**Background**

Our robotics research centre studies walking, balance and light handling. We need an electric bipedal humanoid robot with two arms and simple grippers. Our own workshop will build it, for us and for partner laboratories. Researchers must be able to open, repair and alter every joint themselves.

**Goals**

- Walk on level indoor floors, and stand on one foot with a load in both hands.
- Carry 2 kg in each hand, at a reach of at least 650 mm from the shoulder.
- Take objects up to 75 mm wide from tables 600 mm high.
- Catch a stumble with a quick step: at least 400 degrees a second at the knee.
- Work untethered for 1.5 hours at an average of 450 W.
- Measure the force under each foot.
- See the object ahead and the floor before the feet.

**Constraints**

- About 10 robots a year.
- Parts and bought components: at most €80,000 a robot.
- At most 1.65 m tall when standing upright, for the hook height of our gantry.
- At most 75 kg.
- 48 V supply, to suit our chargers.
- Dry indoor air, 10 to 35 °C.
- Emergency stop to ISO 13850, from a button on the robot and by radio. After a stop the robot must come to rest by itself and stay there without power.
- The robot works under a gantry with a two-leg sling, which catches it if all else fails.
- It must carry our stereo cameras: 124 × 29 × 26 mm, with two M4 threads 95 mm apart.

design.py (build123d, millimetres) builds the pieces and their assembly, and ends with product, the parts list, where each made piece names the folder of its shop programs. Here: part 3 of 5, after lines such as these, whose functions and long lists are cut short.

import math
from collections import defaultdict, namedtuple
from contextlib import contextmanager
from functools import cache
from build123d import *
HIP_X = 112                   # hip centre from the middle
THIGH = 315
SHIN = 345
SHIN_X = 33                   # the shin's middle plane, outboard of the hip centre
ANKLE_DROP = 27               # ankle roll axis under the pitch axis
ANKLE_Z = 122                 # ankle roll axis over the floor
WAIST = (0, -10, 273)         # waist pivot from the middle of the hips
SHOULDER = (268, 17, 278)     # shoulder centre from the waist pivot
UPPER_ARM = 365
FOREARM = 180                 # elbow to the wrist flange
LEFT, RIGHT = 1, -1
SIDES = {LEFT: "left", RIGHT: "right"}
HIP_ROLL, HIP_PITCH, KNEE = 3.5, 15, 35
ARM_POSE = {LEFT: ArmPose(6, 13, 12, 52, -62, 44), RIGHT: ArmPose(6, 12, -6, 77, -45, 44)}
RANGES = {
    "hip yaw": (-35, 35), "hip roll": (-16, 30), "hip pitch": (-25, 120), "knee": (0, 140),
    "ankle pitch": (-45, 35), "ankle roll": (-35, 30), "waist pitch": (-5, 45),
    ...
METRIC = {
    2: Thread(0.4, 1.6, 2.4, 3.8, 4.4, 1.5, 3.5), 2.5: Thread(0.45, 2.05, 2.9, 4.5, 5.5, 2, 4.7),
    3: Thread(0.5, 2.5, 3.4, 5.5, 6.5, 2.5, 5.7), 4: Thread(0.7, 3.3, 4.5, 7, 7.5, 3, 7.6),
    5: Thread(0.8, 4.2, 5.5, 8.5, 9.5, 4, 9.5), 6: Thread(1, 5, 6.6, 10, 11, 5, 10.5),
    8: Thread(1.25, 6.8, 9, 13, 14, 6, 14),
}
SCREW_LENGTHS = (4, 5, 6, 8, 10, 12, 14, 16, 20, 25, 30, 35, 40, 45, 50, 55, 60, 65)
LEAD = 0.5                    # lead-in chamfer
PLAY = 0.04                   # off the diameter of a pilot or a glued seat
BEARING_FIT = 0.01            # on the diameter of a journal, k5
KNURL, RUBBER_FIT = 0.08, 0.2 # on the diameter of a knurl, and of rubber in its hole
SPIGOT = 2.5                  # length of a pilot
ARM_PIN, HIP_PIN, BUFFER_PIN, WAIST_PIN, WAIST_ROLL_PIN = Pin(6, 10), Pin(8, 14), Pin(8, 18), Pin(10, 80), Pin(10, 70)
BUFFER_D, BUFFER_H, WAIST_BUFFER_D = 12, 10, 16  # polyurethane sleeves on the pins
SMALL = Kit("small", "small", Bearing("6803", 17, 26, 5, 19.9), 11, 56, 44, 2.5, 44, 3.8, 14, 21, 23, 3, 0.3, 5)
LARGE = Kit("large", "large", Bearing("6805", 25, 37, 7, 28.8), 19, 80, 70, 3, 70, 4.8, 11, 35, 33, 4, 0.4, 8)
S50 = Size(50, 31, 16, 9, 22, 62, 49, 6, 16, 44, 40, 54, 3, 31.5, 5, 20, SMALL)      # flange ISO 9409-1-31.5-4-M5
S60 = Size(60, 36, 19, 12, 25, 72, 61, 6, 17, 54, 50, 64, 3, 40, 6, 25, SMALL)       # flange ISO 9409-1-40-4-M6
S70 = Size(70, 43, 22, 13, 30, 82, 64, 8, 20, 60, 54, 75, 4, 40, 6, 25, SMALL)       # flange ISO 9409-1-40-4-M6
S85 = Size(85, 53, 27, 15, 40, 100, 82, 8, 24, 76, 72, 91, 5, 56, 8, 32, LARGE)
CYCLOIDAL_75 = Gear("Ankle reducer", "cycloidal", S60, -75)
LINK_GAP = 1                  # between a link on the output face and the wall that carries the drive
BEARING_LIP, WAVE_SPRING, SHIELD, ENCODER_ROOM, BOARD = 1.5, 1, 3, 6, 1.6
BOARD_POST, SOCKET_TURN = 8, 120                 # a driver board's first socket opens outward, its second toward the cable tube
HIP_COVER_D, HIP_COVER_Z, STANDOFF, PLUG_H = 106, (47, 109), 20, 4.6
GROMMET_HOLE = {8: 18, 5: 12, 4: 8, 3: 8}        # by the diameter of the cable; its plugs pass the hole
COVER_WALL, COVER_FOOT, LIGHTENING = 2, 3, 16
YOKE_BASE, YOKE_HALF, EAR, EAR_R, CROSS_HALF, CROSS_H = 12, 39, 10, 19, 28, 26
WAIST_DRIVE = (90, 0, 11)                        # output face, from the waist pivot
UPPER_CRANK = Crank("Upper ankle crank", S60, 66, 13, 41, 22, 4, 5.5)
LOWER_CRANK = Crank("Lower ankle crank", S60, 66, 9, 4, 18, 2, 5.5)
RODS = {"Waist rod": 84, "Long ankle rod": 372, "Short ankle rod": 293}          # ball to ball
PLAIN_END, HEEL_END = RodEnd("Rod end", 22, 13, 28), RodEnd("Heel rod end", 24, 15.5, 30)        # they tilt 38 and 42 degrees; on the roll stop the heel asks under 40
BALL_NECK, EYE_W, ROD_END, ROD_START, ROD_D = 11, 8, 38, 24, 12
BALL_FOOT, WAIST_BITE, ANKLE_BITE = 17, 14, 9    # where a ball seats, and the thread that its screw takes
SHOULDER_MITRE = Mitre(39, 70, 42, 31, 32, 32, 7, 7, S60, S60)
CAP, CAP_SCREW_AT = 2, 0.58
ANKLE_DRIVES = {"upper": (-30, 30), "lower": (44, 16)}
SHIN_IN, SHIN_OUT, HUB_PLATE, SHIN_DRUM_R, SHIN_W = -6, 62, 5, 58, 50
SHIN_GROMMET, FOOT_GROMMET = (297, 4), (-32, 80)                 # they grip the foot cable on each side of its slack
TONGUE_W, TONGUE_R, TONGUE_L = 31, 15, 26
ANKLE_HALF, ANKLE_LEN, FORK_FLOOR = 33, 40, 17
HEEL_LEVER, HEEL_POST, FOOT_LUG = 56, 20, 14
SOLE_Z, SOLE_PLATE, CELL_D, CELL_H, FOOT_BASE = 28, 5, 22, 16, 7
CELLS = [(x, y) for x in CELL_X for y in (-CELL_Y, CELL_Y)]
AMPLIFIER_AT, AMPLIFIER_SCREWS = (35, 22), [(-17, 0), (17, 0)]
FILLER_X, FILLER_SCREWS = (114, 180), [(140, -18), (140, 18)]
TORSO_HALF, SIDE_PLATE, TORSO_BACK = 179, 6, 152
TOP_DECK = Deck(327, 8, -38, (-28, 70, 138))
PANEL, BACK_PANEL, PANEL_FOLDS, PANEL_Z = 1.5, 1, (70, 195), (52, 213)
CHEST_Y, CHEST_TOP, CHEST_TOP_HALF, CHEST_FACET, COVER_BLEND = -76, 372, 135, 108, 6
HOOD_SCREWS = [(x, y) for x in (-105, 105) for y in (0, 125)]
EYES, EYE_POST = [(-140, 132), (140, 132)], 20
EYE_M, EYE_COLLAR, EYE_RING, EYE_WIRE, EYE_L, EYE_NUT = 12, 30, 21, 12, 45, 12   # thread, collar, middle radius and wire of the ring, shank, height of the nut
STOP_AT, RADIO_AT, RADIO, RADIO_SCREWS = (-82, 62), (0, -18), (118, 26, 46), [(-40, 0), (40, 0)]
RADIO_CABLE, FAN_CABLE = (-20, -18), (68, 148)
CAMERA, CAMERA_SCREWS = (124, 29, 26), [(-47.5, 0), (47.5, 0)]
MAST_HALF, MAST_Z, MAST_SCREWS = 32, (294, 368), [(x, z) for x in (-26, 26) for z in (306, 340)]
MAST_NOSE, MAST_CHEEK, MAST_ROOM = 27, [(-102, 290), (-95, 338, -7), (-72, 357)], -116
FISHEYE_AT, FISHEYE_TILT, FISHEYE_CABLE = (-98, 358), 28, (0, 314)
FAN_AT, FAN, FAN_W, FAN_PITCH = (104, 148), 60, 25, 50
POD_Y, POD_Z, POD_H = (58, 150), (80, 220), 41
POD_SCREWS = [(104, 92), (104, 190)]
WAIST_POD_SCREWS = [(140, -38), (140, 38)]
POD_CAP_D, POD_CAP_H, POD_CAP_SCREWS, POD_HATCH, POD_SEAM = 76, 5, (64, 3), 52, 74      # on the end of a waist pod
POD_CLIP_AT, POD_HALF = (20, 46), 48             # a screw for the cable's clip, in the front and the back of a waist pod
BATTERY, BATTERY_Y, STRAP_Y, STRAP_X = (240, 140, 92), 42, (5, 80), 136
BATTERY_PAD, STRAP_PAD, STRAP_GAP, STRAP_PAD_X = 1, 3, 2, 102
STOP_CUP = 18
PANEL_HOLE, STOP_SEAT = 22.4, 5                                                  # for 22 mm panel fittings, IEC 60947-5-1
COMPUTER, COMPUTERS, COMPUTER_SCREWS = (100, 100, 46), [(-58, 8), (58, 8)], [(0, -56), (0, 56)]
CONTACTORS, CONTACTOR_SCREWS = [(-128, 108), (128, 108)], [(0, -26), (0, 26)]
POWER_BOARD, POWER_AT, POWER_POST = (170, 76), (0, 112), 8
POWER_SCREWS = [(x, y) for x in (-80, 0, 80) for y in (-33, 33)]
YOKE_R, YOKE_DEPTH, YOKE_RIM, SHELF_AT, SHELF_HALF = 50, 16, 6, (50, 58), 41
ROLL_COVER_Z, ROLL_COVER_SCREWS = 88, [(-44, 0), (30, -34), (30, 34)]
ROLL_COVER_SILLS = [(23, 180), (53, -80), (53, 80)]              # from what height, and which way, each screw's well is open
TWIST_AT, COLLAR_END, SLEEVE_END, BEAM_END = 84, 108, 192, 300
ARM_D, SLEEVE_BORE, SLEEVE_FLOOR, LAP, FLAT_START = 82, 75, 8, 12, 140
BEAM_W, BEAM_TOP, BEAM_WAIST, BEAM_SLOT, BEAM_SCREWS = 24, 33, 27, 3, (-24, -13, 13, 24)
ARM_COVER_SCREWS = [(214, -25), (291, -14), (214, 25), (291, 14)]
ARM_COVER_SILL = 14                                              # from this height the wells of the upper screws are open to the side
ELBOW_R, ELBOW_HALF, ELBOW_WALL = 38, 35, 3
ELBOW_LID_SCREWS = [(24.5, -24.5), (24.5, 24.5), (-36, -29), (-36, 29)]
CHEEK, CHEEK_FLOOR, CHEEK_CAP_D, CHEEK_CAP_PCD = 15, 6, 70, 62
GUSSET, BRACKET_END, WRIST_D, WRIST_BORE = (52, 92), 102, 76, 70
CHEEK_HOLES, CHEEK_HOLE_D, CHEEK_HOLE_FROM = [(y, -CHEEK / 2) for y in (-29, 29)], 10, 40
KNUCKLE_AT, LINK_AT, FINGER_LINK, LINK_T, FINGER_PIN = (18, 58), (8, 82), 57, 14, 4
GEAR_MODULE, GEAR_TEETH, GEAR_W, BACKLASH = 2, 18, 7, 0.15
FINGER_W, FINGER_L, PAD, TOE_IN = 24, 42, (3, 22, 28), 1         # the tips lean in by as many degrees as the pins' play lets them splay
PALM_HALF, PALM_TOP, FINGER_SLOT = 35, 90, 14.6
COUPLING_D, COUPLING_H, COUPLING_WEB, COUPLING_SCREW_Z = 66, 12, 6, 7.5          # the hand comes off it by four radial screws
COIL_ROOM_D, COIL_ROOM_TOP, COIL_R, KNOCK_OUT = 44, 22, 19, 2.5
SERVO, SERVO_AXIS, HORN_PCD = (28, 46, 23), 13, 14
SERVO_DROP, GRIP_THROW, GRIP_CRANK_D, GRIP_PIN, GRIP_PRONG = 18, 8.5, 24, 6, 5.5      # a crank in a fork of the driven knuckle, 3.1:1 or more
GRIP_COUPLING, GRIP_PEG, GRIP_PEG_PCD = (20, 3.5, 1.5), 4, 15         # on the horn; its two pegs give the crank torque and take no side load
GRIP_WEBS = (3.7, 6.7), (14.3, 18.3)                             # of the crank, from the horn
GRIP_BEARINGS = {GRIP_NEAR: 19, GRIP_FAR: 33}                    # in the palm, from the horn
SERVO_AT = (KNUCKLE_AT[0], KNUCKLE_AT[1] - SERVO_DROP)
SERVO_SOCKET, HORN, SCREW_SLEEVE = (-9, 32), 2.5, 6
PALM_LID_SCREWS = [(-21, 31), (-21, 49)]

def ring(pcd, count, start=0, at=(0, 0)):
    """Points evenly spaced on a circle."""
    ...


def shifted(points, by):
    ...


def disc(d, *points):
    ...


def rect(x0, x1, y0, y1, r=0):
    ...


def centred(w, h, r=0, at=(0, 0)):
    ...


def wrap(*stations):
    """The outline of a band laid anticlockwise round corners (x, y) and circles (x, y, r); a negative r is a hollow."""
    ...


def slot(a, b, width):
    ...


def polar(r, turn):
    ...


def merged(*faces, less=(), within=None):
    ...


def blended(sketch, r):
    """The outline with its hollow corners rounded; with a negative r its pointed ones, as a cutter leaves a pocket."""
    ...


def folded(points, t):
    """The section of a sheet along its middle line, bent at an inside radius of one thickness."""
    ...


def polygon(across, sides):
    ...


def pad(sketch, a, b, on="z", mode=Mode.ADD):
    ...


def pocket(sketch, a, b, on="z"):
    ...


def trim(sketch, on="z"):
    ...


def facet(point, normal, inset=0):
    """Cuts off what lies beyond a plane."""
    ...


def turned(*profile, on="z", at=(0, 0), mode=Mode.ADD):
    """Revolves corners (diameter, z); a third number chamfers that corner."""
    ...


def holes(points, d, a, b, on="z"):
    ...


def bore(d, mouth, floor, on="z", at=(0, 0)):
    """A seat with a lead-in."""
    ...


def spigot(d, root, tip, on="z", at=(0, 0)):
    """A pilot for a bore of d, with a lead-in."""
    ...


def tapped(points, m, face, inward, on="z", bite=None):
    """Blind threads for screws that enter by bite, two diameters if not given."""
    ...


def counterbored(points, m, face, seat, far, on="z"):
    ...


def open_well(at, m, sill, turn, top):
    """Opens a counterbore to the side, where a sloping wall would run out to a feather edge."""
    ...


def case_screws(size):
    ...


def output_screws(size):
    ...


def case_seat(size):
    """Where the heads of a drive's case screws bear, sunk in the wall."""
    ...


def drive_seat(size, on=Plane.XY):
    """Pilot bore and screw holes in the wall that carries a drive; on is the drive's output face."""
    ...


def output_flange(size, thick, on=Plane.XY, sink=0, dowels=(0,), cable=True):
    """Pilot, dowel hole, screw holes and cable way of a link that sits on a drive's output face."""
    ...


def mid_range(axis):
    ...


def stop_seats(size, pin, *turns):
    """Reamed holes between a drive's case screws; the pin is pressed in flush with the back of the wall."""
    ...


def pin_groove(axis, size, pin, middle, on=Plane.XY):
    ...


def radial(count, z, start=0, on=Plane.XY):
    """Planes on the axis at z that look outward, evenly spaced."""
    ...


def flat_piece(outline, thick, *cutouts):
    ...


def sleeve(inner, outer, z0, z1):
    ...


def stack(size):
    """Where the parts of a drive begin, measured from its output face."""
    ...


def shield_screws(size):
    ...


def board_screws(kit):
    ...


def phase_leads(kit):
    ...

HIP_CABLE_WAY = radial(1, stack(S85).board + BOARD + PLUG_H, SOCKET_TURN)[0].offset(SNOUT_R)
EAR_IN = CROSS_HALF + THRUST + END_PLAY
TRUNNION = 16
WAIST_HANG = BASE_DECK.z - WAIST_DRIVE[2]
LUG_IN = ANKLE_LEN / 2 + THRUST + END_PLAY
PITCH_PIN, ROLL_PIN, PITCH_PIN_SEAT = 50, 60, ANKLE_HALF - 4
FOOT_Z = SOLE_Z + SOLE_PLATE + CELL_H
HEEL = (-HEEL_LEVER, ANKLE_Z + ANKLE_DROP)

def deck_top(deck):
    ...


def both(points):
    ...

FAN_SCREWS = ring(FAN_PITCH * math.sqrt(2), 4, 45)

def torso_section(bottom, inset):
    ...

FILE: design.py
def eye_ways(wall=0):
    """The openings by which the hood lifts off over the eyes."""
    return merged(disc(EYE_COLLAR + 2 + 2 * wall, *EYES), *(slot((x - EYE_RING, y), (x + EYE_RING, y), EYE_WIRE + 2 + 2 * wall) for x, y in EYES))


def eye_rooms(wall=0):
    """Where the rings of the eyes turn, over their posts; open to the back."""
    return merged(*(slot((x, y), (x, y + 60), 2 * EYE_RING + EYE_WIRE + 4 + 2 * wall) for x, y in EYES))


def make_hood():
    eave = deck_top(TOP_DECK)
    with BuildPart() as room:
        pad(torso_section(eave - 20, COVER_WALL), TOP_DECK.front, TORSO_BACK + BACK_PANEL - COVER_WALL, "y")
        holes(HOOD_SCREWS, 13, eave - 20, CHEST_TOP)
        pocket(eye_ways(2 * COVER_WALL), eave - 20, CHEST_TOP)
        pocket(eye_rooms(COVER_WALL), eave + EYE_POST - COVER_FOOT, CHEST_TOP)
        pocket(rect(-150, -20, -10, 135, 10), CHEST_TOP - STOP_SEAT, CHEST_TOP)      # a thicker roof takes a blow on the stop button
    with BuildPart() as hood:
        pad(blended(torso_section(eave - 20, 0), -COVER_BLEND), TOP_DECK.front + 0.4, TORSO_BACK + BACK_PANEL, "y")
        add(room.part, mode=Mode.SUBTRACT)
        facet((0, 0, eave), (0, 0, -1))
        counterbored(HOOD_SCREWS, 4, CHEST_TOP, eave + COVER_FOOT, eave)
        pocket(eye_ways(), eave, CHEST_TOP)
        pocket(eye_rooms(), eave + EYE_POST, CHEST_TOP)
        holes([STOP_AT], PANEL_HOLE, eave, CHEST_TOP)
        holes(shifted(RADIO_SCREWS, RADIO_AT), METRIC[4].clear, eave, CHEST_TOP)
        holes([RADIO_CABLE], 9, eave, CHEST_TOP)
    return hood.part


def make_waist_pod():
    """Covers a waist drive; in the drive's frame, x up."""
    start, end = LINK_GAP + S70.wall + 0.3, TORSO_HALF - WAIST_DRIVE[0]
    posts = [(y, x - WAIST_DRIVE[0]) for x, y in WAIST_POD_SCREWS]

    def outline(inset, top):
        return wrap((top, inset - POD_HALF), (top, POD_HALF - inset), (-16, 18, 30 - inset), (-16, -18, 30 - inset))

    with BuildPart() as pod:
        pad(outline(0, WAIST_HANG), start, end)
        chamfer([e for e in pod.edges().group_by(Axis.Z)[-1] if e.center().X < WAIST_HANG - 1], 3)
        pocket(outline(COVER_WALL, WAIST_HANG + 1), start, end - COVER_WALL)
        pocket(wrap((-60, 12), (-18, 35, 8), (-18, 45, 8), (-60, 68)), -60, 60, "y")
        for y, z in posts:
            pad(centred(18, 10, 0, (y, z)), WAIST_HANG - 10, WAIST_HANG, "x")
        holes(posts, 4, WAIST_HANG - 7, WAIST_HANG, "x")
        pocket(merged(outline(-1, WAIST_HANG), less=[outline(0.6, WAIST_HANG + 1)]), POD_SEAM, POD_SEAM + 1)
        pad(disc(9, *ring(*POD_CAP_SCREWS)), end - 6, end)
        holes(ring(*POD_CAP_SCREWS), 4, end - 6, end)
        holes([(0, 0)], POD_HATCH, end - COVER_WALL, end)
        for side in SIDES:
            pad(disc(9, POD_CLIP_AT), side * (POD_HALF - 5), side * POD_HALF, "y")
            holes([POD_CLIP_AT], 4, side * (POD_HALF - 5), side * POD_HALF, "y")
    return pod.part


def make_waist_pod_cap():
    """Closes the hatch over the driver's plugs."""
    with BuildPart() as cap:
        turned((POD_HATCH, 0), (POD_CAP_D, 0), (POD_CAP_D, POD_CAP_H, 1.5), (0, POD_CAP_H), (0, POD_CAP_H - COVER_WALL), (POD_HATCH, POD_CAP_H - COVER_WALL))
        counterbored(ring(*POD_CAP_SCREWS), 3, POD_CAP_H, COVER_WALL, 0)
    return cap.part


def make_fan_pod():
    """Drawn about the fan's axis, x up."""
    low, high, half = POD_Z[0] - FAN_AT[1], POD_Z[1] - FAN_AT[1], (POD_Y[1] - POD_Y[0]) / 2
    screws = [(z - FAN_AT[1], 0) for _, z in POD_SCREWS]

    def form(inset):
        return [Plane.XY.offset(z) * rect(low + inset + 2.4 * step, high - inset - 2.4 * step, inset + step - half, half - inset - step, 6).face()
                for z, step in ((0, 0), (14, 0), (POD_H - inset, 11))]

    with BuildPart() as room:
        loft(form(COVER_WALL), ruled=True)
        holes(screws, 11, 0, POD_H)
    with BuildPart() as pod:
        loft(form(0), ruled=True)
        add(room.part, mode=Mode.SUBTRACT)
        counterbored(screws, 3, POD_H, COVER_FOOT, 0)
        holes([(x, y) for x in range(-32, 33, 8) for y in range(-24, 25, 8)], 5, POD_H - 5, POD_H)
        holes([(x, z) for x in range(-32, 33, 8) for z in (25, 33)], 4.5, -half, half, "y")
    return pod.part


# ================================================================ sensors and electrics
FISHEYE_PLANE = Plane((0, *FISHEYE_AT), x_dir=(1, 0, 0), z_dir=(0, -math.sin(math.radians(FISHEYE_TILT)), math.cos(math.radians(FISHEYE_TILT))))


def make_camera_mast():
    with BuildPart() as mast:
        pad(wrap((CHEST_Y, MAST_Z[0]), (CHEST_Y, MAST_Z[1] + 10), (-112, MAST_Z[1] + 10), (-124, 322), (-108, MAST_Z[0])), -MAST_HALF, MAST_HALF, "x")
        facet(FISHEYE_PLANE.origin, FISHEYE_PLANE.z_dir)
        for side in SIDES:
            pocket(wrap(*MAST_CHEEK, (CHEST_Y, 400), (-150, 400), (-150, MAST_Z[0])), side * MAST_NOSE, side * MAST_HALF, "x")
        pocket(rect(-21, 21, MAST_Z[0] + 5, 344, 7), CHEST_Y, -108, "y")
        pocket(rect(3 - MAST_NOSE, MAST_NOSE - 3, 313, 336, 7), CHEST_Y, MAST_ROOM, "y")
        holes([(0, 0)], 16, -22, 0, FISHEYE_PLANE)
        tapped(MAST_SCREWS, 4, CHEST_Y, -1, "y")
    return mast.part


def make_fisheye_camera():
    with BuildPart() as camera:
        turned((0, -10), (16, -10, LEAD), (16, 0), (46, 0), (50, 4), (50, 12, 1.5), (0, 12))
    return camera.part


def make_fisheye_lens():
    with BuildPart() as lens:
        with Locations((0, 0, 11)):
            Sphere(21.5)
        facet((0, 0, 12), (0, 0, -1))
    return lens.part


def camera_outline(inset):
    reach = (CAMERA[0] - CAMERA[1]) / 2
    return slot((-reach, 0), (reach, 0), CAMERA[1] - 2 * inset)


def make_depth_camera():
    with BuildPart() as camera:
        pad(camera_outline(0), 0, CAMERA[2])
        fillet(camera.edges().group_by(Axis.Z)[-1], 2)
        pocket(camera_outline(4), CAMERA[2] - 3, CAMERA[2])
        holes(CAMERA_SCREWS, 4, 0, 8)
    return camera.part


def make_camera_glass():
    with BuildPart() as glass:
        pad(camera_outline(4.05), CAMERA[2] - 3, CAMERA[2] - 0.5)
        holes([(-47.5, 0), (-12, 0), (12, 0), (47.5, 0)], 10, CAMERA[2] - 2, CAMERA[2])
    return glass.part


def make_stop_receiver():
    half, depth, high = RADIO[0] / 2, RADIO[1] / 2, RADIO[2]
    with BuildPart() as radio:
        pad(wrap((-half, 0), (half, 0), (half - 20, high - 16, 16), (3 - half, high - 3, 3)), -depth, depth, "y")
        fillet(radio.edges().filter_by(Plane.XZ).filter_by(lambda e: e.center().Z > 1), 2)
        turned((0, -half), (20, -half), (20, -half - 10), (16, -half - 10), (16, -half - 20, 1), (0, -half - 20), on="x", at=(0, 15))
        holes([(-38, 22)], 8, -depth, 3 - depth, "y")
        holes(RADIO_SCREWS, 4, 0, 10)
    return radio.part


def make_stop_button():
    with BuildPart() as button:
        turned((0, -32), (20, -32), (20, -12), (22, -12), (22, 0), (54, 0), (54, 28, 5), (36, 28), (36, 42, 5), (0, 42))
    return button.part


FITTING_DEPTH = 26

def panel_fitting(*face):
    with BuildPart() as fitting:
        turned((0, -FITTING_DEPTH), (20, -FITTING_DEPTH), (20, -12), (22, -12), (22, 0), (25, 0), (25, 2, 1), *face)
    return fitting.part


def make_push_switch():
    return panel_fitting((17, 2), (17, 1), (0, 1))


def make_panel_socket():
    return panel_fitting((15, 2), (15, -10), (0, -10))


def make_panel_nut():
    return flat_piece(polygon(28, 8), 5, disc(22))


def boxed(size, feet, r=4):
    """A bought box that is screwed down by two feet."""
    with BuildPart() as unit:
        pad(centred(*size[:2], r), 0, size[2])
        pad(slot(*feet, 12), 0, 3)
        holes(feet, METRIC[4].clear, 0, 3)
    return unit.part


def make_computer():
    with BuildPart() as computer:
        add(boxed(COMPUTER, COMPUTER_SCREWS))
        for y in range(-40, 41, 10):
            pocket(centred(COMPUTER[0], 5, 0, (0, y)), COMPUTER[2] - 10, COMPUTER[2])
    return computer.part


def make_contactor():
    with BuildPart() as contactor:
        add(boxed((38, 38, 44), CONTACTOR_SCREWS, 12))
        pad(disc(8, (0, -10), (0, 10)), 44, 52)
    return contactor.part


def make_battery():
    with BuildPart() as battery:
        pad(rect(-BATTERY[0] / 2, BATTERY[0] / 2, 0, BATTERY[2], 5), -BATTERY[1] / 2, BATTERY[1] / 2, "y")
    return battery.part


def make_battery_pad():
    return flat_piece(centred(*BATTERY[:2], 5), BATTERY_PAD, *(rect(side * 6, side * 108, 8, 60, 7) for side in SIDES))


def make_battery_stop():
    with BuildPart() as cup:
        turned((METRIC[5].clear, 0), (STOP_CUP, 0), (STOP_CUP, 9, 1), (METRIC[5].counterbore, 9), (METRIC[5].counterbore, COVER_FOOT), (METRIC[5].clear, COVER_FOOT))
    return cup.part


def make_strap_pad():
    """Drawn at its free thickness."""
    return flat_piece(centred(20, 20), STRAP_PAD)


STRAP, STRAP_W = 1.5, 22
STRAP_HALF = [(STRAP_X + 8, STRAP / 2), (BATTERY[0] / 2 + 1, STRAP / 2), (BATTERY[0] / 2 + 1, BATTERY_PAD + BATTERY[2] + STRAP_GAP + STRAP / 2)]
STRAP_LINE = [(-x, z) for x, z in STRAP_HALF] + STRAP_HALF[::-1]


def make_battery_strap():
    with BuildPart() as strap:
        pad(folded(STRAP_LINE, STRAP), -STRAP_W / 2, STRAP_W / 2, "y")
        holes(both([(STRAP_X, 0)]), METRIC[4].clear, 0, STRAP)
    return strap.part


def make_power_board():
    return flat_piece(centred(*POWER_BOARD, 3), BOARD, disc(3.2, *POWER_SCREWS))


def make_board_spacer():
    return sleeve(3.2, 6, 0, POWER_POST)


def make_eye_post():
    with BuildPart() as post:
        turned((EYE_M + 1, 0), (EYE_COLLAR, 0, LEAD), (EYE_COLLAR, EYE_POST, LEAD), (EYE_M + 1, EYE_POST))
    return post.part


def make_lifting_eye():
    with BuildPart() as eye:
        turned((0, -EYE_L), (EYE_M, -EYE_L, 1), (EYE_M, 0), (EYE_COLLAR, 0), (EYE_COLLAR, 8, 2), (0, 8))
        with Locations(Location((0, 0, EYE_RING + EYE_WIRE / 2 + 1), (90, 0, 0))):
            Torus(EYE_RING, EYE_WIRE / 2)
    return eye.part


def make_eye_nut():
    return flat_piece(polygon(19, 6), EYE_NUT, disc(EYE_M))


def make_fan():
    with BuildPart() as fan:
        pad(merged(centred(FAN, FAN, 4), less=[disc(FAN - 3), disc(METRIC[4].clear, *FAN_SCREWS)]), 0, FAN_W)
        pad(merged(centred(FAN - 1, 4), centred(4, FAN - 1)), 0, 3)
        pad(disc(26), 0, FAN_W - 2)
        pad(merged(*(slot(a, b, 1.5) for a, b in zip(ring(22, 7), ring(53, 7, 25)))), 5, FAN_W - 3)
    return fan.part


# ================================================================ arm
YOKE_SHELF = Plane((SHELF_AT[1], 0, -SHOULDER_MITRE.short), x_dir=(0, 0, -1), z_dir=(1, 0, 0))
SPACER_H = TWIST_AT - SHELF_AT[1]
SHOULDER_ROLL_STOP, ELBOW_STOP = mid_range("shoulder roll") - 90, 120


def yoke_outline(inset=0):
    return wrap((SHELF_AT[1] - inset, inset - SHELF_HALF), (SHELF_AT[1] - inset, SHELF_HALF - inset), (0, 0, YOKE_R - inset))


def make_shoulder_yoke():
    """Carries the roll drive behind the shoulder and reaches forward under it; x points down the arm."""
    front = -SHOULDER_MITRE.short - SHELF_HALF + 2
    bosses = [slot((x, y), (1.3 * x, 1.3 * y), 9) for x, y in ROLL_COVER_SCREWS]
    with BuildPart() as yoke:
        pad(yoke_outline(), front, YOKE_DEPTH)
        pocket(rect(-60, SHELF_AT[0], -60, 60), front, LINK_GAP)
        for side in SIDES:
            facet((0, side * (SHELF_HALF - 22), front), (0, side, -1))
        pocket(blended(merged(yoke_outline(YOKE_RIM), less=bosses, within=rect(-60, SHELF_AT[0], -60, 60)), -6.5), LINK_GAP + S60.wall, YOKE_DEPTH)
        drive_seat(S60)
        stop_seats(S60, ARM_PIN, SHOULDER_ROLL_STOP, -SHOULDER_ROLL_STOP)
        tapped(ROLL_COVER_SCREWS, 3, YOKE_DEPTH, -1)
        holes(ROLL_COVER_SCREWS[:1], 5.5, LINK_GAP, LINK_GAP + 4)
        holes(output_screws(S50), METRIC[5].clear, SHELF_AT[0] - SHELF_AT[1], 0, YOKE_SHELF)
        bore(S50.recess, 0, SHELF_AT[0] - SHELF_AT[1], YOKE_SHELF)
    return yoke.part


def make_shoulder_cover():
    with BuildPart() as room:
        loft([Plane.XY.offset(YOKE_DEPTH) * yoke_outline(COVER_WALL).face(), Plane.XY.offset(ROLL_COVER_Z - COVER_WALL) * yoke_outline(12 + COVER_WALL).face()])
        holes(ROLL_COVER_SCREWS, 11, YOKE_DEPTH, ROLL_COVER_Z)
    with BuildPart() as cover:
        loft([Plane.XY.offset(YOKE_DEPTH) * yoke_outline().face(), Plane.XY.offset(ROLL_COVER_Z) * yoke_outline(12).face()])
        add(room.part, mode=Mode.SUBTRACT)
        counterbored(ROLL_COVER_SCREWS, 3, ROLL_COVER_Z, YOKE_DEPTH + COVER_FOOT, YOKE_DEPTH)
        for at, (sill, turn) in zip(ROLL_COVER_SCREWS, ROLL_COVER_SILLS):
            open_well(at, 3, sill, turn, ROLL_COVER_Z)
        pocket(slot((0, YOKE_DEPTH), (0, YOKE_DEPTH + 22), 8), 40, 70, "x")      # cable way
    return cover.part


def make_twist_spacer():
    """Between the yoke and the twist drive; x points forward."""
    with BuildPart() as spacer:
        pad(polygon(ARM_D - 4, 8), -SPACER_H, 0)
        holes([p for p in ring(56, 8) if p[0] > -26], 16, -SPACER_H, -6)
        spigot(S50.recess, -SPACER_H, -SPACER_H - SPIGOT)
        output_flange(S50, SPACER_H)
        pin_groove("arm twist", S50, ARM_PIN, 0)
        holes([(0, 0)], SMALL.cable_bore + 2, -SPACER_H - SPIGOT, 0)
        pocket(slot((0, -16), (0, -9), 9), -ARM_D, 0, "x")       # cable way
    return spacer.part


COLLAR_H = COLLAR_END - TWIST_AT
SLEEVE_L = SLEEVE_END - COLLAR_END


def make_twist_collar():
    wall, lap = LINK_GAP + S50.wall, SLEEVE_BORE - PLAY
    with BuildPart() as collar:
        turned((0, LINK_GAP), (ARM_D, LINK_GAP, 1), (ARM_D, COLLAR_H, LEAD), (lap, COLLAR_H), (lap, COLLAR_H + LAP, LEAD),
               (S50.outer + 2, COLLAR_H + LAP, LEAD), (S50.outer + 2, wall), (0, wall))
        drive_seat(S50)
        stop_seats(S50, ARM_PIN, 0)
        for plane in radial(6, COLLAR_H + LAP / 2):
            holes([(0, 0)], 4, 25, ARM_D, plane)
    return collar.part


def make_arm_sleeve():
    """z runs down the arm from the collar, x forward."""
    floor = SLEEVE_L - SLEEVE_FLOOR
    with BuildPart() as tube:
        turned((SLEEVE_BORE, 0, LEAD), (ARM_D, 0, LEAD), (ARM_D, SLEEVE_L), (12, SLEEVE_L), (12, floor), (62, floor), (SLEEVE_BORE, FLAT_START - COLLAR_END - 2))
        for side in SIDES:
            facet((side * BEAM_TOP, 0, SLEEVE_L), (side * (SLEEVE_END - FLAT_START), 0, ARM_D / 2 - BEAM_TOP))
        pocket(centred(100, BEAM_W + 0.1), SLEEVE_L - BEAM_SLOT, SLEEVE_L)
        holes([(x, 0) for x in BEAM_SCREWS], METRIC[5].clear, floor, SLEEVE_L)
        for plane in radial(6, LAP / 2):
            holes([(0, 0)], METRIC[4].clear, 25, ARM_D, plane)
    return tube.part


ELBOW_MID = LINK_GAP + ELBOW_HALF
ELBOW_LID_Z = ELBOW_MID + ELBOW_HALF - CAP
ARM_COVER_HOLES = shifted(ARM_COVER_SCREWS, (-UPPER_ARM, 0))


def elbow_outline(inset=0):
    top, half = BEAM_END - UPPER_ARM + inset, BEAM_WAIST - inset
    return wrap((top, half), (top, -half), (0, 0, ELBOW_R - inset))


def make_arm_beam():
    """In the elbow drive's frame: x down the arm."""
    top, waist = SLEEVE_END - UPPER_ARM, BEAM_END - UPPER_ARM
    bosses = [slot((x, y), (x, 1.3 * y), 6) for x, y in ELBOW_LID_SCREWS]
    with BuildPart() as beam:
        pad(wrap((top - BEAM_SLOT, BEAM_TOP), (top - BEAM_SLOT, -BEAM_TOP), (waist, -BEAM_WAIST), (waist, BEAM_WAIST)), ELBOW_MID - BEAM_W / 2, ELBOW_MID + BEAM_W / 2)
        pad(elbow_outline(), LINK_GAP, ELBOW_LID_Z)
        pocket(wrap((top + 38, 18, 9), (top + 22, 8, 9), (top + 22, -8, 9), (top + 38, -18, 9), (waist - 23, -15, 9), (waist - 23, 15, 9)), 0, ELBOW_LID_Z)
        pocket(blended(merged(elbow_outline(ELBOW_WALL), less=bosses), -8.5), LINK_GAP + S50.wall, ELBOW_LID_Z)
        drive_seat(S50)
        stop_seats(S50, ARM_PIN, ELBOW_STOP)
        tapped(ELBOW_LID_SCREWS, 3, ELBOW_LID_Z, -1)
        for side in SIDES:
            tapped(ARM_COVER_HOLES, 3, ELBOW_MID + side * BEAM_W / 2, -side, bite=5)
        tapped([(y, ELBOW_MID) for y in BEAM_SCREWS], 5, top - BEAM_SLOT, 1, "x")
        holes([(0, ELBOW_MID)], 11, top - BEAM_SLOT, waist + 10, "x")        # cable way
    return beam.part


def make_arm_cover():
    """Lies on a side of the beam; x down the arm from the elbow."""
    ends = ((SLEEVE_END - UPPER_ARM + 0.4, BEAM_TOP, ARM_D / 2 - 1), (BEAM_END - UPPER_ARM - 0.4, BEAM_WAIST, ELBOW_HALF))

    def form(inset):
        sections = []
        for (x, half, out), way in zip(ends, (1, -1)):
            high = out - BEAM_W / 2
            outline = wrap((inset - half, 0), (half - inset, 0), (half - 16, high - 14, 14 - inset), (16 - half, high - 14, 14 - inset))
            sections.append(Plane.YZ.offset(x + way * inset) * outline.face())
        return sections

    with BuildPart() as room:
        loft(form(2))
        holes(ARM_COVER_HOLES, 10, 0, 40)
    with BuildPart() as cover:
        loft(form(0))
        add(room.part, mode=Mode.SUBTRACT)
        counterbored(ARM_COVER_HOLES, 3, 40, COVER_FOOT, 0)
        for at in ARM_COVER_HOLES[::2]:
            open_well(at, 3, ARM_COVER_SILL, math.copysign(90, at[1]), 40)
    return cover.part


def make_elbow_lid():
    return flat_piece(elbow_outline(), CAP, disc(METRIC[3].clear, *ELBOW_LID_SCREWS))


WRIST_SEAT = Plane((BRACKET_END, 0, ELBOW_MID), x_dir=(0, 0, 1), z_dir=(1, 0, 0))


def make_forearm():
    """A cheek on the elbow drive, and a gusset out to the wrist; x down the forearm."""
    half = WRIST_D / 2
    with BuildPart() as forearm:
        pad(wrap((-50, -CHEEK), (BRACKET_END, -CHEEK), (BRACKET_END, ELBOW_MID + half), (GUSSET[1], ELBOW_MID + half), (GUSSET[0], 0), (-50, 0)), -half, half, "y")
        trim(slot((0, -80), (0, ELBOW_MID), WRIST_D), "x")
        trim(slot((0, 0), (200, 0), WRIST_D))
        spigot(WRIST_BORE, 0, LAP, WRIST_SEAT)
        holes([(0, 0)], WRIST_BORE - 11, -11, LAP, WRIST_SEAT)
        pocket(slot((-14, -9), (-14, 9), 22), -28, 0, WRIST_SEAT)
        for side in SIDES:
            pocket(wrap((70, 6, 6), (90, 6, 6), (90, 44, 6)), side * 27, side * half, "y")
        pocket(disc(CHEEK_CAP_PCD - 8), -CHEEK, -CHEEK_FLOOR)
        holes([(0, -CHEEK / 2)], SMALL.cable_bore, 20, BRACKET_END, "x")         # cable way
        pocket(slot((70, 0), (82, 0), 14), -CHEEK, 14)
        holes(CHEEK_HOLES, CHEEK_HOLE_D, CHEEK_HOLE_FROM, BRACKET_END, "x")
        output_flange(S50, CHEEK_FLOOR)
        pin_groove("elbow", S50, ARM_PIN, ELBOW_STOP + mid_range("elbow"))
        tapped(ring(CHEEK_CAP_PCD, 3, 60), 3, -CHEEK, 1)
        for plane in radial(4, LAP / 2, 45, WRIST_SEAT):
            holes([(0, 0)], 4, 20, WRIST_D, plane)
    return forearm.part


def make_elbow_cap():
    return flat_piece(disc(CHEEK_CAP_D), CAP, disc(METRIC[3].clear, *ring(CHEEK_CAP_PCD, 3, 60)))


WRIST_L = FOREARM - BRACKET_END


def make_wrist_housing():
    wall = LINK_GAP + S50.wall
    with BuildPart() as housing:
        turned((0, LINK_GAP), (WRIST_D, LINK_GAP, 1.5), (WRIST_D, WRIST_L, LEAD), (WRIST_BORE, WRIST_L, LEAD), (WRIST_BORE, wall), (0, wall))
        drive_seat(S50)
        stop_seats(S50, ARM_PIN, 0)
        for plane in radial(4, WRIST_L - LAP / 2, 45):
            holes([(0, 0)], METRIC[4].clear, 25, WRIST_D, plane)
    return housing.part


# ================================================================ gripper
SERVO_FACE = LINK_T / 2 + HORN
PALM_LID_Y = SERVO_FACE + SERVO[2]
PALM_PIN = 32


def servo_outline(grow=0):
    return rect(SERVO_AXIS - SERVO[1] - grow, SERVO_AXIS + grow, -SERVO[0] / 2 - grow, SERVO[0] / 2 + grow, 3)


def palm_lid_outline(grow=0):
    return rect(-27 - grow, 33 + grow, 24 - grow, 63 + grow, 4)


def make_palm():
    with BuildPart() as palm:
        turned((0, 0), (WRIST_D, 0, 1), (WRIST_D, 12), (WRIST_D + 22, 34), (WRIST_D + 22, PALM_TOP), (0, PALM_TOP))
        trim(wrap((-39, -1), (39, -1), (39, 70), (12, PALM_TOP - 6, 6), (-12, PALM_TOP - 6, 6), (-39, 70)), "y")
        trim(wrap((-42, -1), (42, -1), (PALM_HALF, 20), (PALM_HALF, 74), (13, PALM_TOP + 1), (-13, PALM_TOP + 1), (-PALM_HALF, 74), (-PALM_HALF, 20)), "x")
        pocket(centred(100, FINGER_SLOT), KNUCKLE_AT[1] - 22, PALM_TOP)
        pocket(Pos(*SERVO_AT) * servo_outline(0.2), SERVO_FACE, PALM_HALF, "y")
        pocket(palm_lid_outline(0.3), PALM_LID_Y, 50, "y")
        pocket(rect(-36, 36, 18, 49, 6), -FINGER_SLOT / 2, FINGER_SLOT / 2, "y")
        pocket(merged(wrap((-16, 23, 5), (16, 23, 5), (16, 44, 5), (-28, 44, 5), (-28, 40, 5)), less=[disc(GRIP_CRANK_D + 8, SERVO_AT)]), COVER_WALL - PALM_HALF, 0, "y")
        for bearing, depth in GRIP_BEARINGS.items():
            mouth = SERVO_FACE - HORN - depth
            holes([SERVO_AT], bearing.outer + 1, mouth, SERVO_FACE, "y")
            bore(bearing.outer, mouth, mouth - bearing.width, "y", SERVO_AT)
            holes([SERVO_AT], bearing.outer - 4, mouth - bearing.width - 1, mouth, "y")
        holes(PALM_LID_SCREWS, 4, PALM_LID_Y - 7, PALM_LID_Y, "y")
        holes(both([LINK_AT, KNUCKLE_AT]), FINGER_PIN, -50, PALM_PIN / 2, "y")
        holes(both([LINK_AT, KNUCKLE_AT]), FINGER_PIN + 0.6, -50, -PALM_PIN / 2, "y")
        holes(both([LINK_AT, KNUCKLE_AT]), KNOCK_OUT, 0, 50, "y")
        bore(COUPLING_D + 0.2, 0, COUPLING_H)
        holes([(0, 0)], COIL_ROOM_D, 0, COIL_ROOM_TOP)
        for plane in radial(4, COUPLING_SCREW_Z, 45):
            holes([(0, 0)], SCREW_SLEEVE, COIL_ROOM_D / 2, WRIST_D, plane)
        holes([SERVO_SOCKET], GROMMET_HOLE[4], -50, SERVO_FACE, "y")
    return palm.part


def make_hand_coupling():
    with BuildPart() as coupling:
        turned((0, 0), (COUPLING_D, 0), (COUPLING_D, -COUPLING_H, LEAD), (COIL_ROOM_D, -COUPLING_H), (COIL_ROOM_D, -COUPLING_WEB), (0, -COUPLING_WEB))
        output_flange(S50, COUPLING_WEB)
        pin_groove("wrist", S50, ARM_PIN, -45)
        for plane in radial(4, -COUPLING_SCREW_Z):
            tapped([(0, 0)], 4, COUPLING_D / 2, -1, plane, bite=7)
    return coupling.part


def make_palm_lid():
    return flat_piece(palm_lid_outline(), PALM_HALF - PALM_LID_Y, disc(METRIC[3].clear, *PALM_LID_SCREWS))


def make_grip_servo():
    with BuildPart() as servo:
        pad(servo_outline(), -SERVO[2], 0)
        holes([(0, 0)], 8.1, -6, 0)
    return servo.part


def make_grip_servo_horn():
    with BuildPart() as horn:
        turned((0, -5.95), (8, -5.95), (8, 0.1), (20, 0.1), (20, HORN), (FINGER_PIN, HORN), (FINGER_PIN, 6, 0.3), (0, 6))
        holes(ring(HORN_PCD, 4, 45), 2, 0, HORN)
    return horn.part


def make_grip_coupling():
    d, thick, under_heads = GRIP_COUPLING
    with BuildPart() as coupling:
        pad(disc(d), 0, thick)
        for at in ring(GRIP_PEG_PCD, 2, 90):
            spigot(GRIP_PEG, thick, GRIP_WEBS[0][1] - 0.2, at=at)
        holes([(0, 0)], FINGER_PIN + 0.1, 0, thick)
        counterbored(ring(HORN_PCD, 4, 45), 2, thick, under_heads, 0)
    return coupling.part


def make_grip_crank():
    """It runs in two ball bearings of its own, which carry the grip."""
    (near, near_at), (far, far_at) = GRIP_BEARINGS.items()
    journals = [bearing.bore + BEARING_FIT / 2 for bearing in GRIP_BEARINGS]
    start, step_at, end = GRIP_WEBS[1][1], near_at + near.width, far_at + far.width
    with BuildPart() as crank:
        pad(merged(disc(GRIP_CRANK_D), less=[slot(at, (0, 2 * at[1]), GRIP_PEG) for at in ring(GRIP_PEG_PCD - 1, 2, 90)]), *GRIP_WEBS[0])
        pad(disc(GRIP_PIN - PLAY, (GRIP_THROW, 0)), GRIP_WEBS[0][1], GRIP_WEBS[1][0])
        pad(wrap((0, 0, near.bore / 2 + 1.5), (GRIP_THROW, 0, GRIP_CRANK_D / 2 - GRIP_THROW)), *GRIP_WEBS[1])
        turned((0, start), (near.bore + 2, start), (near.bore + 2, near_at), (journals[0], near_at), (journals[0], step_at), (far.bore + 2, step_at),
               (far.bore + 2, far_at), (journals[1], far_at), (journals[1], end, LEAD), (0, end))
    return crank.part


def gear_sector(phase):
    """Six involute teeth; phase is the part of a pitch by which they stand off the line of centres."""
    pitch_r = GEAR_MODULE * GEAR_TEETH / 2
    base, tip, root = pitch_r * math.cos(math.radians(20)), pitch_r + GEAR_MODULE, pitch_r - 1.35 * GEAR_MODULE

    def involute(r):
        pressure = math.acos(min(base / r, 1))
        return math.tan(pressure) - pressure

    def flank(middle, side, r):
        turn = middle + side * (math.pi / 2 / GEAR_TEETH - BACKLASH / 2 / pitch_r + involute(pitch_r) - involute(r))
        return r * math.cos(turn), r * math.sin(turn)

    with BuildSketch() as sector:
        Circle(root)
        for k in range(-2, 4):
            middle = math.pi / 2 + (k + phase) * math.tau / GEAR_TEETH
            with BuildLine():
                for side in (-1, 1):
                    ThreePointArc(*(flank(middle, side, r) for r in (base, pitch_r + 0.3, tip)))
                Line(flank(middle, -1, tip), flank(middle, 1, tip))
                Polyline(flank(middle, 1, base), flank(middle, 1, root - 1), flank(middle, -1, root - 1), flank(middle, -1, base))
            make_face()
    return sector.sketch


def knuckle(phase, face):
    """The geared link of a finger, along x, with its teeth at one face."""
    pad(slot((0, 0), (FINGER_LINK, 0), 10), -LINK_T / 2, LINK_T / 2)
    pad(gear_sector(phase), face * LINK_T / 2, face * (LINK_T / 2 - GEAR_W))
    holes([(0, 0), (FINGER_LINK, 0)], FINGER_PIN + 0.1, -LINK_T, LINK_T)


GRIP_MIDDLE = mid_range("grip")


def make_driven_knuckle():
    """Its forked tail points at the servo when the hand is half open."""
    near, far, half = SERVO_DROP + 1.5, SERVO_DROP + GRIP_THROW + 2, GRIP_PIN / 2 + GRIP_PRONG
    tail = merged(wrap((0, 0, half), (near, 0, half), (far, GRIP_PRONG / 2 - half), (far, half - GRIP_PRONG / 2), (near, 0, half)), less=[slot((near, 0), (far, 0), GRIP_PIN + 0.05)])
    with BuildPart() as link:
        pad(Rot(0, 0, 180 + GRIP_MIDDLE) * tail, LINK_T / 2 - GEAR_W, LINK_T / 2)
        knuckle(0, 1)
    return link.part


def make_idler_knuckle():
    with BuildPart() as link:
        knuckle(0.5, -1)
    return link.part


def make_finger_link():
    with BuildPart() as link:
        pad(slot((0, 0), (FINGER_LINK, 0), 8), -LINK_T / 2, LINK_T / 2)
        holes([(0, 0), (FINGER_LINK, 0)], FINGER_PIN + 0.1, -LINK_T, LINK_T)
    return link.part


TIP_PINS = [(0, 0), (KNUCKLE_AT[0] - LINK_AT[0], KNUCKLE_AT[1] - LINK_AT[1])]
TIP_FACE = PAD[0] - LINK_AT[0] + 0.1


def make_fingertip():
    """From the inner link's pin: x outward, z along the finger."""
    root = TIP_FACE + (FINGER_L + 3) * math.tan(math.radians(TOE_IN))
    with BuildPart() as tip:
        pad(wrap((*TIP_PINS[1], 6), (11, 6), (1, FINGER_L), (TIP_FACE, FINGER_L), (root, -3)), -FINGER_W / 2, FINGER_W / 2, "y")
        pocket(centred(60, FINGER_SLOT), -40, 7)
        holes(TIP_PINS, FINGER_PIN, -FINGER_W, FINGER_W, "y")
    return tip.part


def make_knurled_pin(length):
    with BuildPart() as pin:
        turned((0, 0), (FINGER_PIN, 0, 0.3), (FINGER_PIN, length - 4.5), (FINGER_PIN + KNURL, length - 4), (FINGER_PIN + KNURL, length, 0.3), (0, length))
    return pin.part


def make_screw_sleeve():
    """Carries the clamping force of a screw through the nylon palm."""
    return sleeve(METRIC[4].clear, SCREW_SLEEVE + KNURL, (COUPLING_D - WRIST_D) / 2, 0)


def make_finger_pad():
    return flat_piece(centred(PAD[2], PAD[1], 2), PAD[0])


# ================================================================ putting it together
# Each copy is entered once, in the order of assembly, with its body, its place and the way it comes from.
PLACES, BODIES, STEPS, MADE_TO_SIZE = defaultdict(list), defaultdict(list), [[]], {}
JOINS, JOINTS, COUPLES, LOOPS, DRIVES, CABLES, TOOLS = [], [], [], [], [], [], []
X, Y, Z, ORIGIN = Vector(1, 0, 0), Vector(0, 1, 0), Vector(0, 0, 1), Vector(0, 0, 0)
UNITS, DRAWN = {}, {}
STANDARDS = {"Screw": "ISO4762", "Button screw": "ISO7380", "Countersunk screw": "ISO10642"}


def spot(frame, point=ORIGIN):
    return (frame * Pos(point)).position


def heading(frame, way):
    return (spot(frame, way) - frame.position).normalized()


def seat(frame, origin, z, x=None, side=LEFT):
    """A frame inside another, as given for the left side."""
    def handed(v):
        return Vector(side * Vector(v).X, Vector(v).Y, Vector(v).Z)

    return frame * Plane(handed(origin), x_dir=handed(x) if x else None, z_dir=handed(z)).location


def turned_over(frame, side, z, thick):
    """The place of a flat piece that serves the right side with its other face up."""
    return frame * Pos(0, 0, z) if side == LEFT else frame * Pos(0, 0, z + thick) * Rot(180, 0, 0)


def socket_toward(turn):
    """Turns a drive on its seat, so that its first socket opens that way."""
    return Rot(0, 0, turn - SOCKET_TURN)


def enter(piece, body, place):
    PLACES[piece].append(place)
    BODIES[body].append(f"{piece}-{len(PLACES[piece])}")
    return BODIES[body][-1]


def step(names, frame, way=Z, travel=120):
    STEPS[-1].append({"put": list(names), "from": heading(frame, way), "travel": travel} if STEPS[-1] else {"put": list(names)})


def put(piece, body, place, way=Z, travel=120, join=None):
    name = enter(piece, body, place)
    step([name], place, way, travel)
    if join:
        JOINS.append([name, *join])
    return name


@contextmanager
def built_aside(name, frame, way=Z, travel=200):
    STEPS.append([])
    yield
    steps = STEPS.pop()
    first = not STEPS[-1]
    STEPS[-1].append({"group": name, "steps": steps})
    STEPS[-1].append({"put": ["@" + name]} if first else {"put": ["@" + name], "from": heading(frame, way), "travel": travel})


def screws(m, grip, body, frame, points, z=0, up=1, kind="Screw", bite=None):
    """The longest stock screws that pass grip and enter by bite at most; their heads bear at z and look along up."""
    length = max(n for n in SCREW_LENGTHS if n <= grip + (bite or 2 * m) + 0.01)
    piece = f"{kind} M{m}x{length}"
    MADE_TO_SIZE[piece] = {"bought": f"{STANDARDS[kind]} M{m}x{length}", "finish": "blackened steel" if kind != "Button screw" or m == 3 else "zinc steel"}      # class 10.9 or better
    step([enter(piece, body, frame * Pos(x, y, z) * Rot(90 - 90 * up, 0, 0)) for x, y in points], frame, Z * up, length + 15)


def pressed(piece, body, frame, points, into):
    names = [enter(piece, body, frame * Pos(*p)) for p in points]
    JOINS.extend([name, into, "press"] for name in names)
    step(names, frame, Z, 20)


def hinge(name, on, moves, frame, axis, span=None, drawn=0):
    DRAWN[name] = drawn
    JOINTS.append({"name": name, "type": "hinge", "on": on, "moves": moves, "at": spot(frame), "axis": heading(frame, axis)}
                  | ({"range": [end - drawn for end in RANGES[span]]} if span else {}))


def ball_bearing(bearing, turning, standing, place, way=Z):
    rings = [enter(f"Bearing {bearing.name} inner ring", turning, place), enter(f"Bearing {bearing.name} outer ring", standing, place)]
    step(rings, place, way)
    return rings


Drive = namedtuple("Drive", "gear stator rotor case_body out_body frame")


def drive(name, gear, case_body, out_body, frame, out_frame, joint=None, cover=False):
    """Builds a drive aside, sets it on its wall and screws it down."""
    size, kit, z, rotor_body = gear.size, gear.size.kit, stack(gear.size), f"{name} rotor"
    with built_aside(f"{name} drive", frame, Z, 160):
        housing = put(f"Motor housing {size.stator}", case_body, frame)
        front = ball_bearing(kit.bearing, rotor_body, case_body, frame * Pos(0, 0, z.motor + BEARING_LIP))
        stator = put(f"Stator {size.stator}", case_body, frame, join=(housing, "glue"))
        with built_aside(rotor_body, frame, Z, 100):
            shaft = put(f"Rotor shaft {size.stator}", rotor_body, frame, join=(front[0], "press"))
            rotor = put(f"Rotor {size.stator}", rotor_body, frame, join=(shaft, "glue"))
        with built_aside(f"{name} shield", frame, Z, 60):
            shield = put(f"End shield {size.stator}", case_body, frame)
            pressed(f"Lead bush {kit.name}", case_body, frame * Pos(0, 0, z.back), phase_leads(kit), shield)
            put(f"Wave spring {kit.name}", case_body, frame * Pos(0, 0, z.rear + kit.bearing.width), -Z, 30)
            rear = ball_bearing(kit.bearing, rotor_body, case_body, frame * Pos(0, 0, z.rear), -Z)
        if cover:
            step([enter("Standoff", case_body, frame * Pos(*at, z.back)) for at in shield_screws(size)], frame, Z, 40)
        else:
            screws(kit.screw, SHIELD, case_body, frame, shield_screws(size), z.back)
        put(f"Shaft seal {kit.name}", case_body, frame * Pos(0, 0, z.nose), -Z, 40, (housing, "press"))
        reducer = [enter(f"{gear.name} case", case_body, frame), enter(f"{gear.name} output", out_body, out_frame), enter(f"{gear.name} input", rotor_body, frame)]
        step(reducer, frame, -Z)
        tube = put(f"Cable tube {size.stator}", out_body, frame, join=(reducer[1], "glue"))
        put(f"Rotor encoder ring {kit.name}", rotor_body, frame * Pos(0, 0, z.back), join=(shaft, "glue"))      # retaining compound, which lets go under hot air
        put(f"Output encoder ring {kit.name}", out_body, frame * Pos(0, 0, z.back), join=(tube, "glue"))
        if kit is SMALL:
            put("Thermal pad", case_body, frame * Pos(0, 0, z.back), Z, 30, (shield, "glue"))
        with built_aside(f"{name} driver", frame, Z, 60):
            board = put(f"Driver board {kit.driver}", case_body, frame * Pos(0, 0, z.board))
            put(f"Tube bush {kit.name}", case_body, frame * Pos(0, 0, z.board), -Z, 20, (board, "press"))
        screws(kit.screw, BOARD, case_body, frame, board_screws(kit), z.board + BOARD, bite=4.5)
    screws(size.case_m, z.motor - case_seat(size), case_body, frame, case_screws(size), case_seat(size), -1, bite=z.floor - z.motor - 0.3)
    JOINS.append([rear[0], shaft, "press"])
    axis = next(j["axis"] for j in JOINTS if j["name"] == (joint or name))
    JOINTS.append({"name": rotor_body, "type": "hinge", "on": case_body, "moves": rotor_body, "at": spot(frame, (0, 0, z.rotor)), "axis": axis})
    rides = next(j["moves"] for j in JOINTS if j["name"] == (joint or name)) == case_body
    COUPLES.append({"follows": rotor_body, "drive": joint or name, "ratio": -gear.ratio if rides else gear.ratio, "between": [reducer[2], reducer[1]], "unit": True})
    unit = Drive(gear, stator, rotor, case_body, out_body, frame)
    UNITS[name] = unit
    return unit


def bolt_output(unit, frame, grip, kind="Screw"):
    size = unit.gear.size
    screws(size.out_m, grip, unit.out_body, frame, output_screws(size), -grip, -1, kind, bite=2 * size.out_m - 1)


def close_hip_drive(unit):
    """The cover goes on once the cables are plugged in."""
    hood = put("Hip drive cover", unit.case_body, unit.frame)
    screws(LARGE.screw, COVER_FOOT, unit.case_body, unit.frame, shield_screws(S85), stack(S85).back + STANDOFF + COVER_FOOT)
    pressed("Grommet 8", unit.case_body, unit.frame * HIP_CABLE_WAY.location, [(0, 0)], hood)


def stop_pin(unit, pin, wall, frame, turn):
    size = unit.gear.size
    place = frame * Pos(*polar(size.case_pcd / 2, turn), LINK_GAP + size.wall - pin.length)
    put(f"Stop pin {pin.d}x{pin.length}", unit.case_body, place, -Z, 20, (wall, "press"))


def buffered_pins(body, frame, points, into):
    """Pins that stand out under the face at frame, each with its sleeve."""
    for at in points:
        pin = put(f"Stop pin {BUFFER_PIN.d}x{BUFFER_PIN.length}", body, frame * Pos(*at, -BUFFER_H), -Z, 30, (into, "press"))
        put("Stop buffer", body, frame * Pos(*at, -BUFFER_H), -Z, 30, (pin, "press"))


def rate(joint, unit, rated, peak, speed, together=None):
    """After the gearing's losses. The drivers cap the peaks at what reducers and rods bear.
    The figures of waist and ankle hold without roll, and the ankle's fall by a quarter on tiptoe."""
    DRIVES.append({"joint": joint, "by": [unit.stator, unit.rotor], "rated": rated, "peak": peak, "speed": speed, "brake": False} | ({"with": together} if together else {}))


def crank_frame(frame, crank, ball_z, anchor, length, toward):
    """The crank on the drive at frame, turned so that a rod of that length reaches the anchor."""
    goal = (frame.inverse() * Pos(anchor)).position
    flat = math.hypot(goal.X, goal.Y)
    spread = math.acos((flat ** 2 + crank.radius ** 2 + (goal.Z - ball_z) ** 2 - length ** 2) / (2 * flat * crank.radius))
    frames = [frame * Rot(0, 0, math.degrees(math.atan2(goal.Y, goal.X) + way * spread)) for way in (1, -1)]
    return max(frames, key=lambda f: heading(f, X).dot(toward))


def ball_z(crank):
    return crank.post + math.copysign(PLAIN_END.half, crank.post)


def bolt_ball(body, ball, bite, kind=PLAIN_END):
    screws(8, 2 * kind.half, body, ball, [(0, 0)], kind.half, kind="Button screw", bite=bite)


def push_rod(name, rod, crank, crank_body, frame, anchor_body, anchor, bite, far_end=PLAIN_END):
    """A rod with its two rod ends, screwed to a crank's post; its other ball comes to a post at anchor, whose z looks away from it."""
    top = seat(frame, (crank.radius, 0, ball_z(crank)), Z * crank.post)
    along = (anchor.position - top.position).normalized()
    across = heading(top, Z) - along * heading(top, Z).dot(along)
    ends = [Plane(end.position, x_dir=along * way, z_dir=across).location for end, way in ((top, 1), (anchor, -1))]
    with built_aside(name, Location(), Y, 150):
        put(rod, name, seat(ends[0], X * ROD_START, X))
        for end, ball, body, kind in zip(ends, (top, anchor), (crank_body, anchor_body), (PLAIN_END, far_end)):
            with built_aside(f"{name} end at {body}", end, -X, 40):
                step([enter(kind.name, name, end), enter(f"{kind.name} ball", body, ball)], end)
                put("Lock nut", name, seat(end, X * (ROD_START - 4), X), Z, 30)
    bolt_ball(crank_body, top, bite)
    JOINTS.append({"name": name, "type": "ball", "on": crank_body, "moves": name, "at": top.position, "axis": along})
    LOOPS.append({"between": [name, anchor_body], "at": anchor.position, "axis": heading(anchor, Z), "type": "ball"})


def bush_ears(yoke, body, axis):
    """The bushes of a waist yoke are pressed in from between its ears."""
    for way in (1, -1):
        put("Pivot bush", body, seat(TORSO, axis * way * EAR_IN, axis * -way), Z, 15, (yoke, "press"))


def trunnions(axis):
    for way in (1, -1):
        put(f"Shoulder screw {TRUNNION}", "waist", seat(TORSO, axis * way * (EAR_IN + EAR + 0.4), axis * way), Z, 40)


Leg = namedtuple("Leg", "yaw hip thigh shin ankle foot")
Arm = namedtuple("Arm", "shoulder yoke upper forearm hand")

def leg_frames(pelvis, side):
    yaw = pelvis * Pos(side * HIP_X, 0, 0)
    hip = yaw * Rot(0, -side * HIP_ROLL, 0)
    thigh = hip * Rot(-HIP_PITCH, 0, 0)
    shin = thigh * Pos(0, 0, -THIGH) * Rot(KNEE, 0, 0)
    ankle = shin * Pos(side * SHIN_X, 0, -SHIN) * Rot(HIP_PITCH - KNEE, 0, 0)
    return Leg(yaw, hip, thigh, shin, ankle, ankle * Pos(0, 0, -ANKLE_DROP) * Rot(0, side * HIP_ROLL, 0))


def arm_frames(side):
    pose = ARM_POSE[side]
    shoulder = TORSO * Pos(side * SHOULDER[0], *SHOULDER[1:]) * Rot(-pose.pitch, 0, 0)
    yoke = shoulder * Rot(0, -side * pose.roll, 0)
    upper = yoke * Rot(0, 0, side * pose.twist)
    forearm = upper * Pos(0, 0, -UPPER_ARM) * Rot(-pose.elbow, 0, 0)
    return Arm(shoulder, yoke, upper, forearm, forearm * Pos(0, 0, -FOREARM) * Rot(0, 0, side * pose.wrist))


PELVIS = Pos(0, 0, ANKLE_Z - leg_frames(Location(), LEFT).foot.position.Z)
TORSO = PELVIS * Pos(WAIST)


# ---------------------------------------------------------------- legs
def build_foot(side, foot):
    body = f"{SIDES[side]} foot"
    plate = put("Sole plate", body, foot * Pos(0, 0, SOLE_Z))
    step([enter("Load cell", body, foot * Pos(x, y, SOLE_Z + SOLE_PLATE)) for x, y in CELLS], foot)
    screws(5, SOLE_PLATE, body, foot, CELLS, SOLE_Z, -1, "Countersunk screw", 7)
    put("Foot amplifier", body, foot * Pos(*AMPLIFIER_AT, SOLE_Z + SOLE_PLATE))
    screws(4, 3, body, foot, shifted(AMPLIFIER_SCREWS, AMPLIFIER_AT), SOLE_Z + SOLE_PLATE + 3, kind="Button screw", bite=5)
    bracket = put("Foot bracket", body, foot)
    pressed("Grommet 3", body, seat(foot, (FOOT_GROMMET[0], HEEL_POST / 2, FOOT_GROMMET[1]), Y), [(0, 0)], bracket)
    screws(5, FOOT_BASE, body, foot, CELLS, FOOT_Z + FOOT_BASE, bite=7)
    put("Shoe filler", body, foot)
    screws(4, 6, body, foot, FILLER_SCREWS, SOLE_Z + SOLE_PLATE + 6, bite=4.5)
    with built_aside(f"{body} sole", foot, -Z, 60):
        midsole = put("Shoe midsole", body, foot, join=(plate, "glue"))
        put("Shoe outsole", body, foot, X - Z, join=(midsole, "glue"))
    with built_aside(f"{body} upper", foot, Z, 160):
        put("Shoe upper", body, foot, join=(midsole, "glue"))
        put("Shoe toe cap", body, foot, X + Z, join=(midsole, "glue"))


def build_shin(side, leg):
    who = SIDES[side]
    body, ankle, frame = f"{who} shin", f"{who} ankle", seat(leg.shin, ORIGIN, X, -Z, side)
    cross, foot = seat(leg.ankle, ORIGIN, Z, Y * -side), seat(leg.foot, Z * -ANKLE_Z, Z, -Y)
    shin, cranks = put(f"{who.title()} shin", body, frame), []
    for (which, (x, y)), crank, rod, out in zip(ANKLE_DRIVES.items(), (UPPER_CRANK, LOWER_CRANK), ("Long ankle rod", "Short ankle rod"), (side, -side)):
        name, at = f"{who} {which} ankle crank", frame * Pos(x, side * y, SHIN_IN - LINK_GAP)
        heel = seat(foot, (HEEL[0], out * (HEEL_POST / 2 + HEEL_END.half), HEEL[1]), Y * out)
        turned_to = crank_frame(at, crank, ball_z(crank), heel.position, RODS[rod], Y)
        hinge(name, body, name, at, Z)
        unit = drive(name, CYCLOIDAL_75, body, name, at * socket_toward(-60 * side if which == "upper" else 150 + 30 * side), turned_to)
        cranks.append((unit, crank, rod, turned_to, heel))
    for unit, crank, _, turned_to, _ in cranks:
        put(crank.name, unit.out_body, turned_to, -Z)
        bolt_output(unit, turned_to, crank.seat, "Button screw")
    rate(f"{who} ankle pitch", cranks[0][0], 64, 135, 430, f"{who} ankle roll")
    rate(f"{who} ankle roll", cranks[1][0], 26, 55, 430, f"{who} ankle pitch")
    pressed("Grommet 3", body, seat(frame, (SHIN_GROMMET[0], side * SHIN_GROMMET[1], SHIN_X + side * SHIN_W / 2), Z * side), [(0, 0)], shin)
    for way in (1, -1):
        put("Pivot bush", body, seat(cross, Y * way * TONGUE_W / 2, Y * way), Z, 30, (shin, "press"))
    block = put("Ankle cross", ankle, cross, -Z)
    for way in (1, -1):
        put("Pivot bush", ankle, seat(cross, (way * ANKLE_LEN / 2, 0, -ANKLE_DROP), X * way), Z, 30, (block, "press"))
    put(f"Shoulder screw {PITCH_PIN}", ankle, seat(cross, Y * PITCH_PIN_SEAT, Y))
    with built_aside(f"{who} foot", foot, -Z, 100):
        build_foot(side, foot)
    put(f"Shoulder screw {ROLL_PIN}", f"{who} foot", seat(foot, (LUG_IN + FOOT_LUG, 0, ANKLE_Z), X))
    for unit, crank, rod, turned_to, heel in reversed(cranks):
        push_rod(f"{who} {rod.lower()}", rod, crank, unit.out_body, turned_to, f"{who} foot", heel, ANKLE_BITE, HEEL_END)
        bolt_ball(f"{who} foot", heel, ANKLE_BITE, HEEL_END)
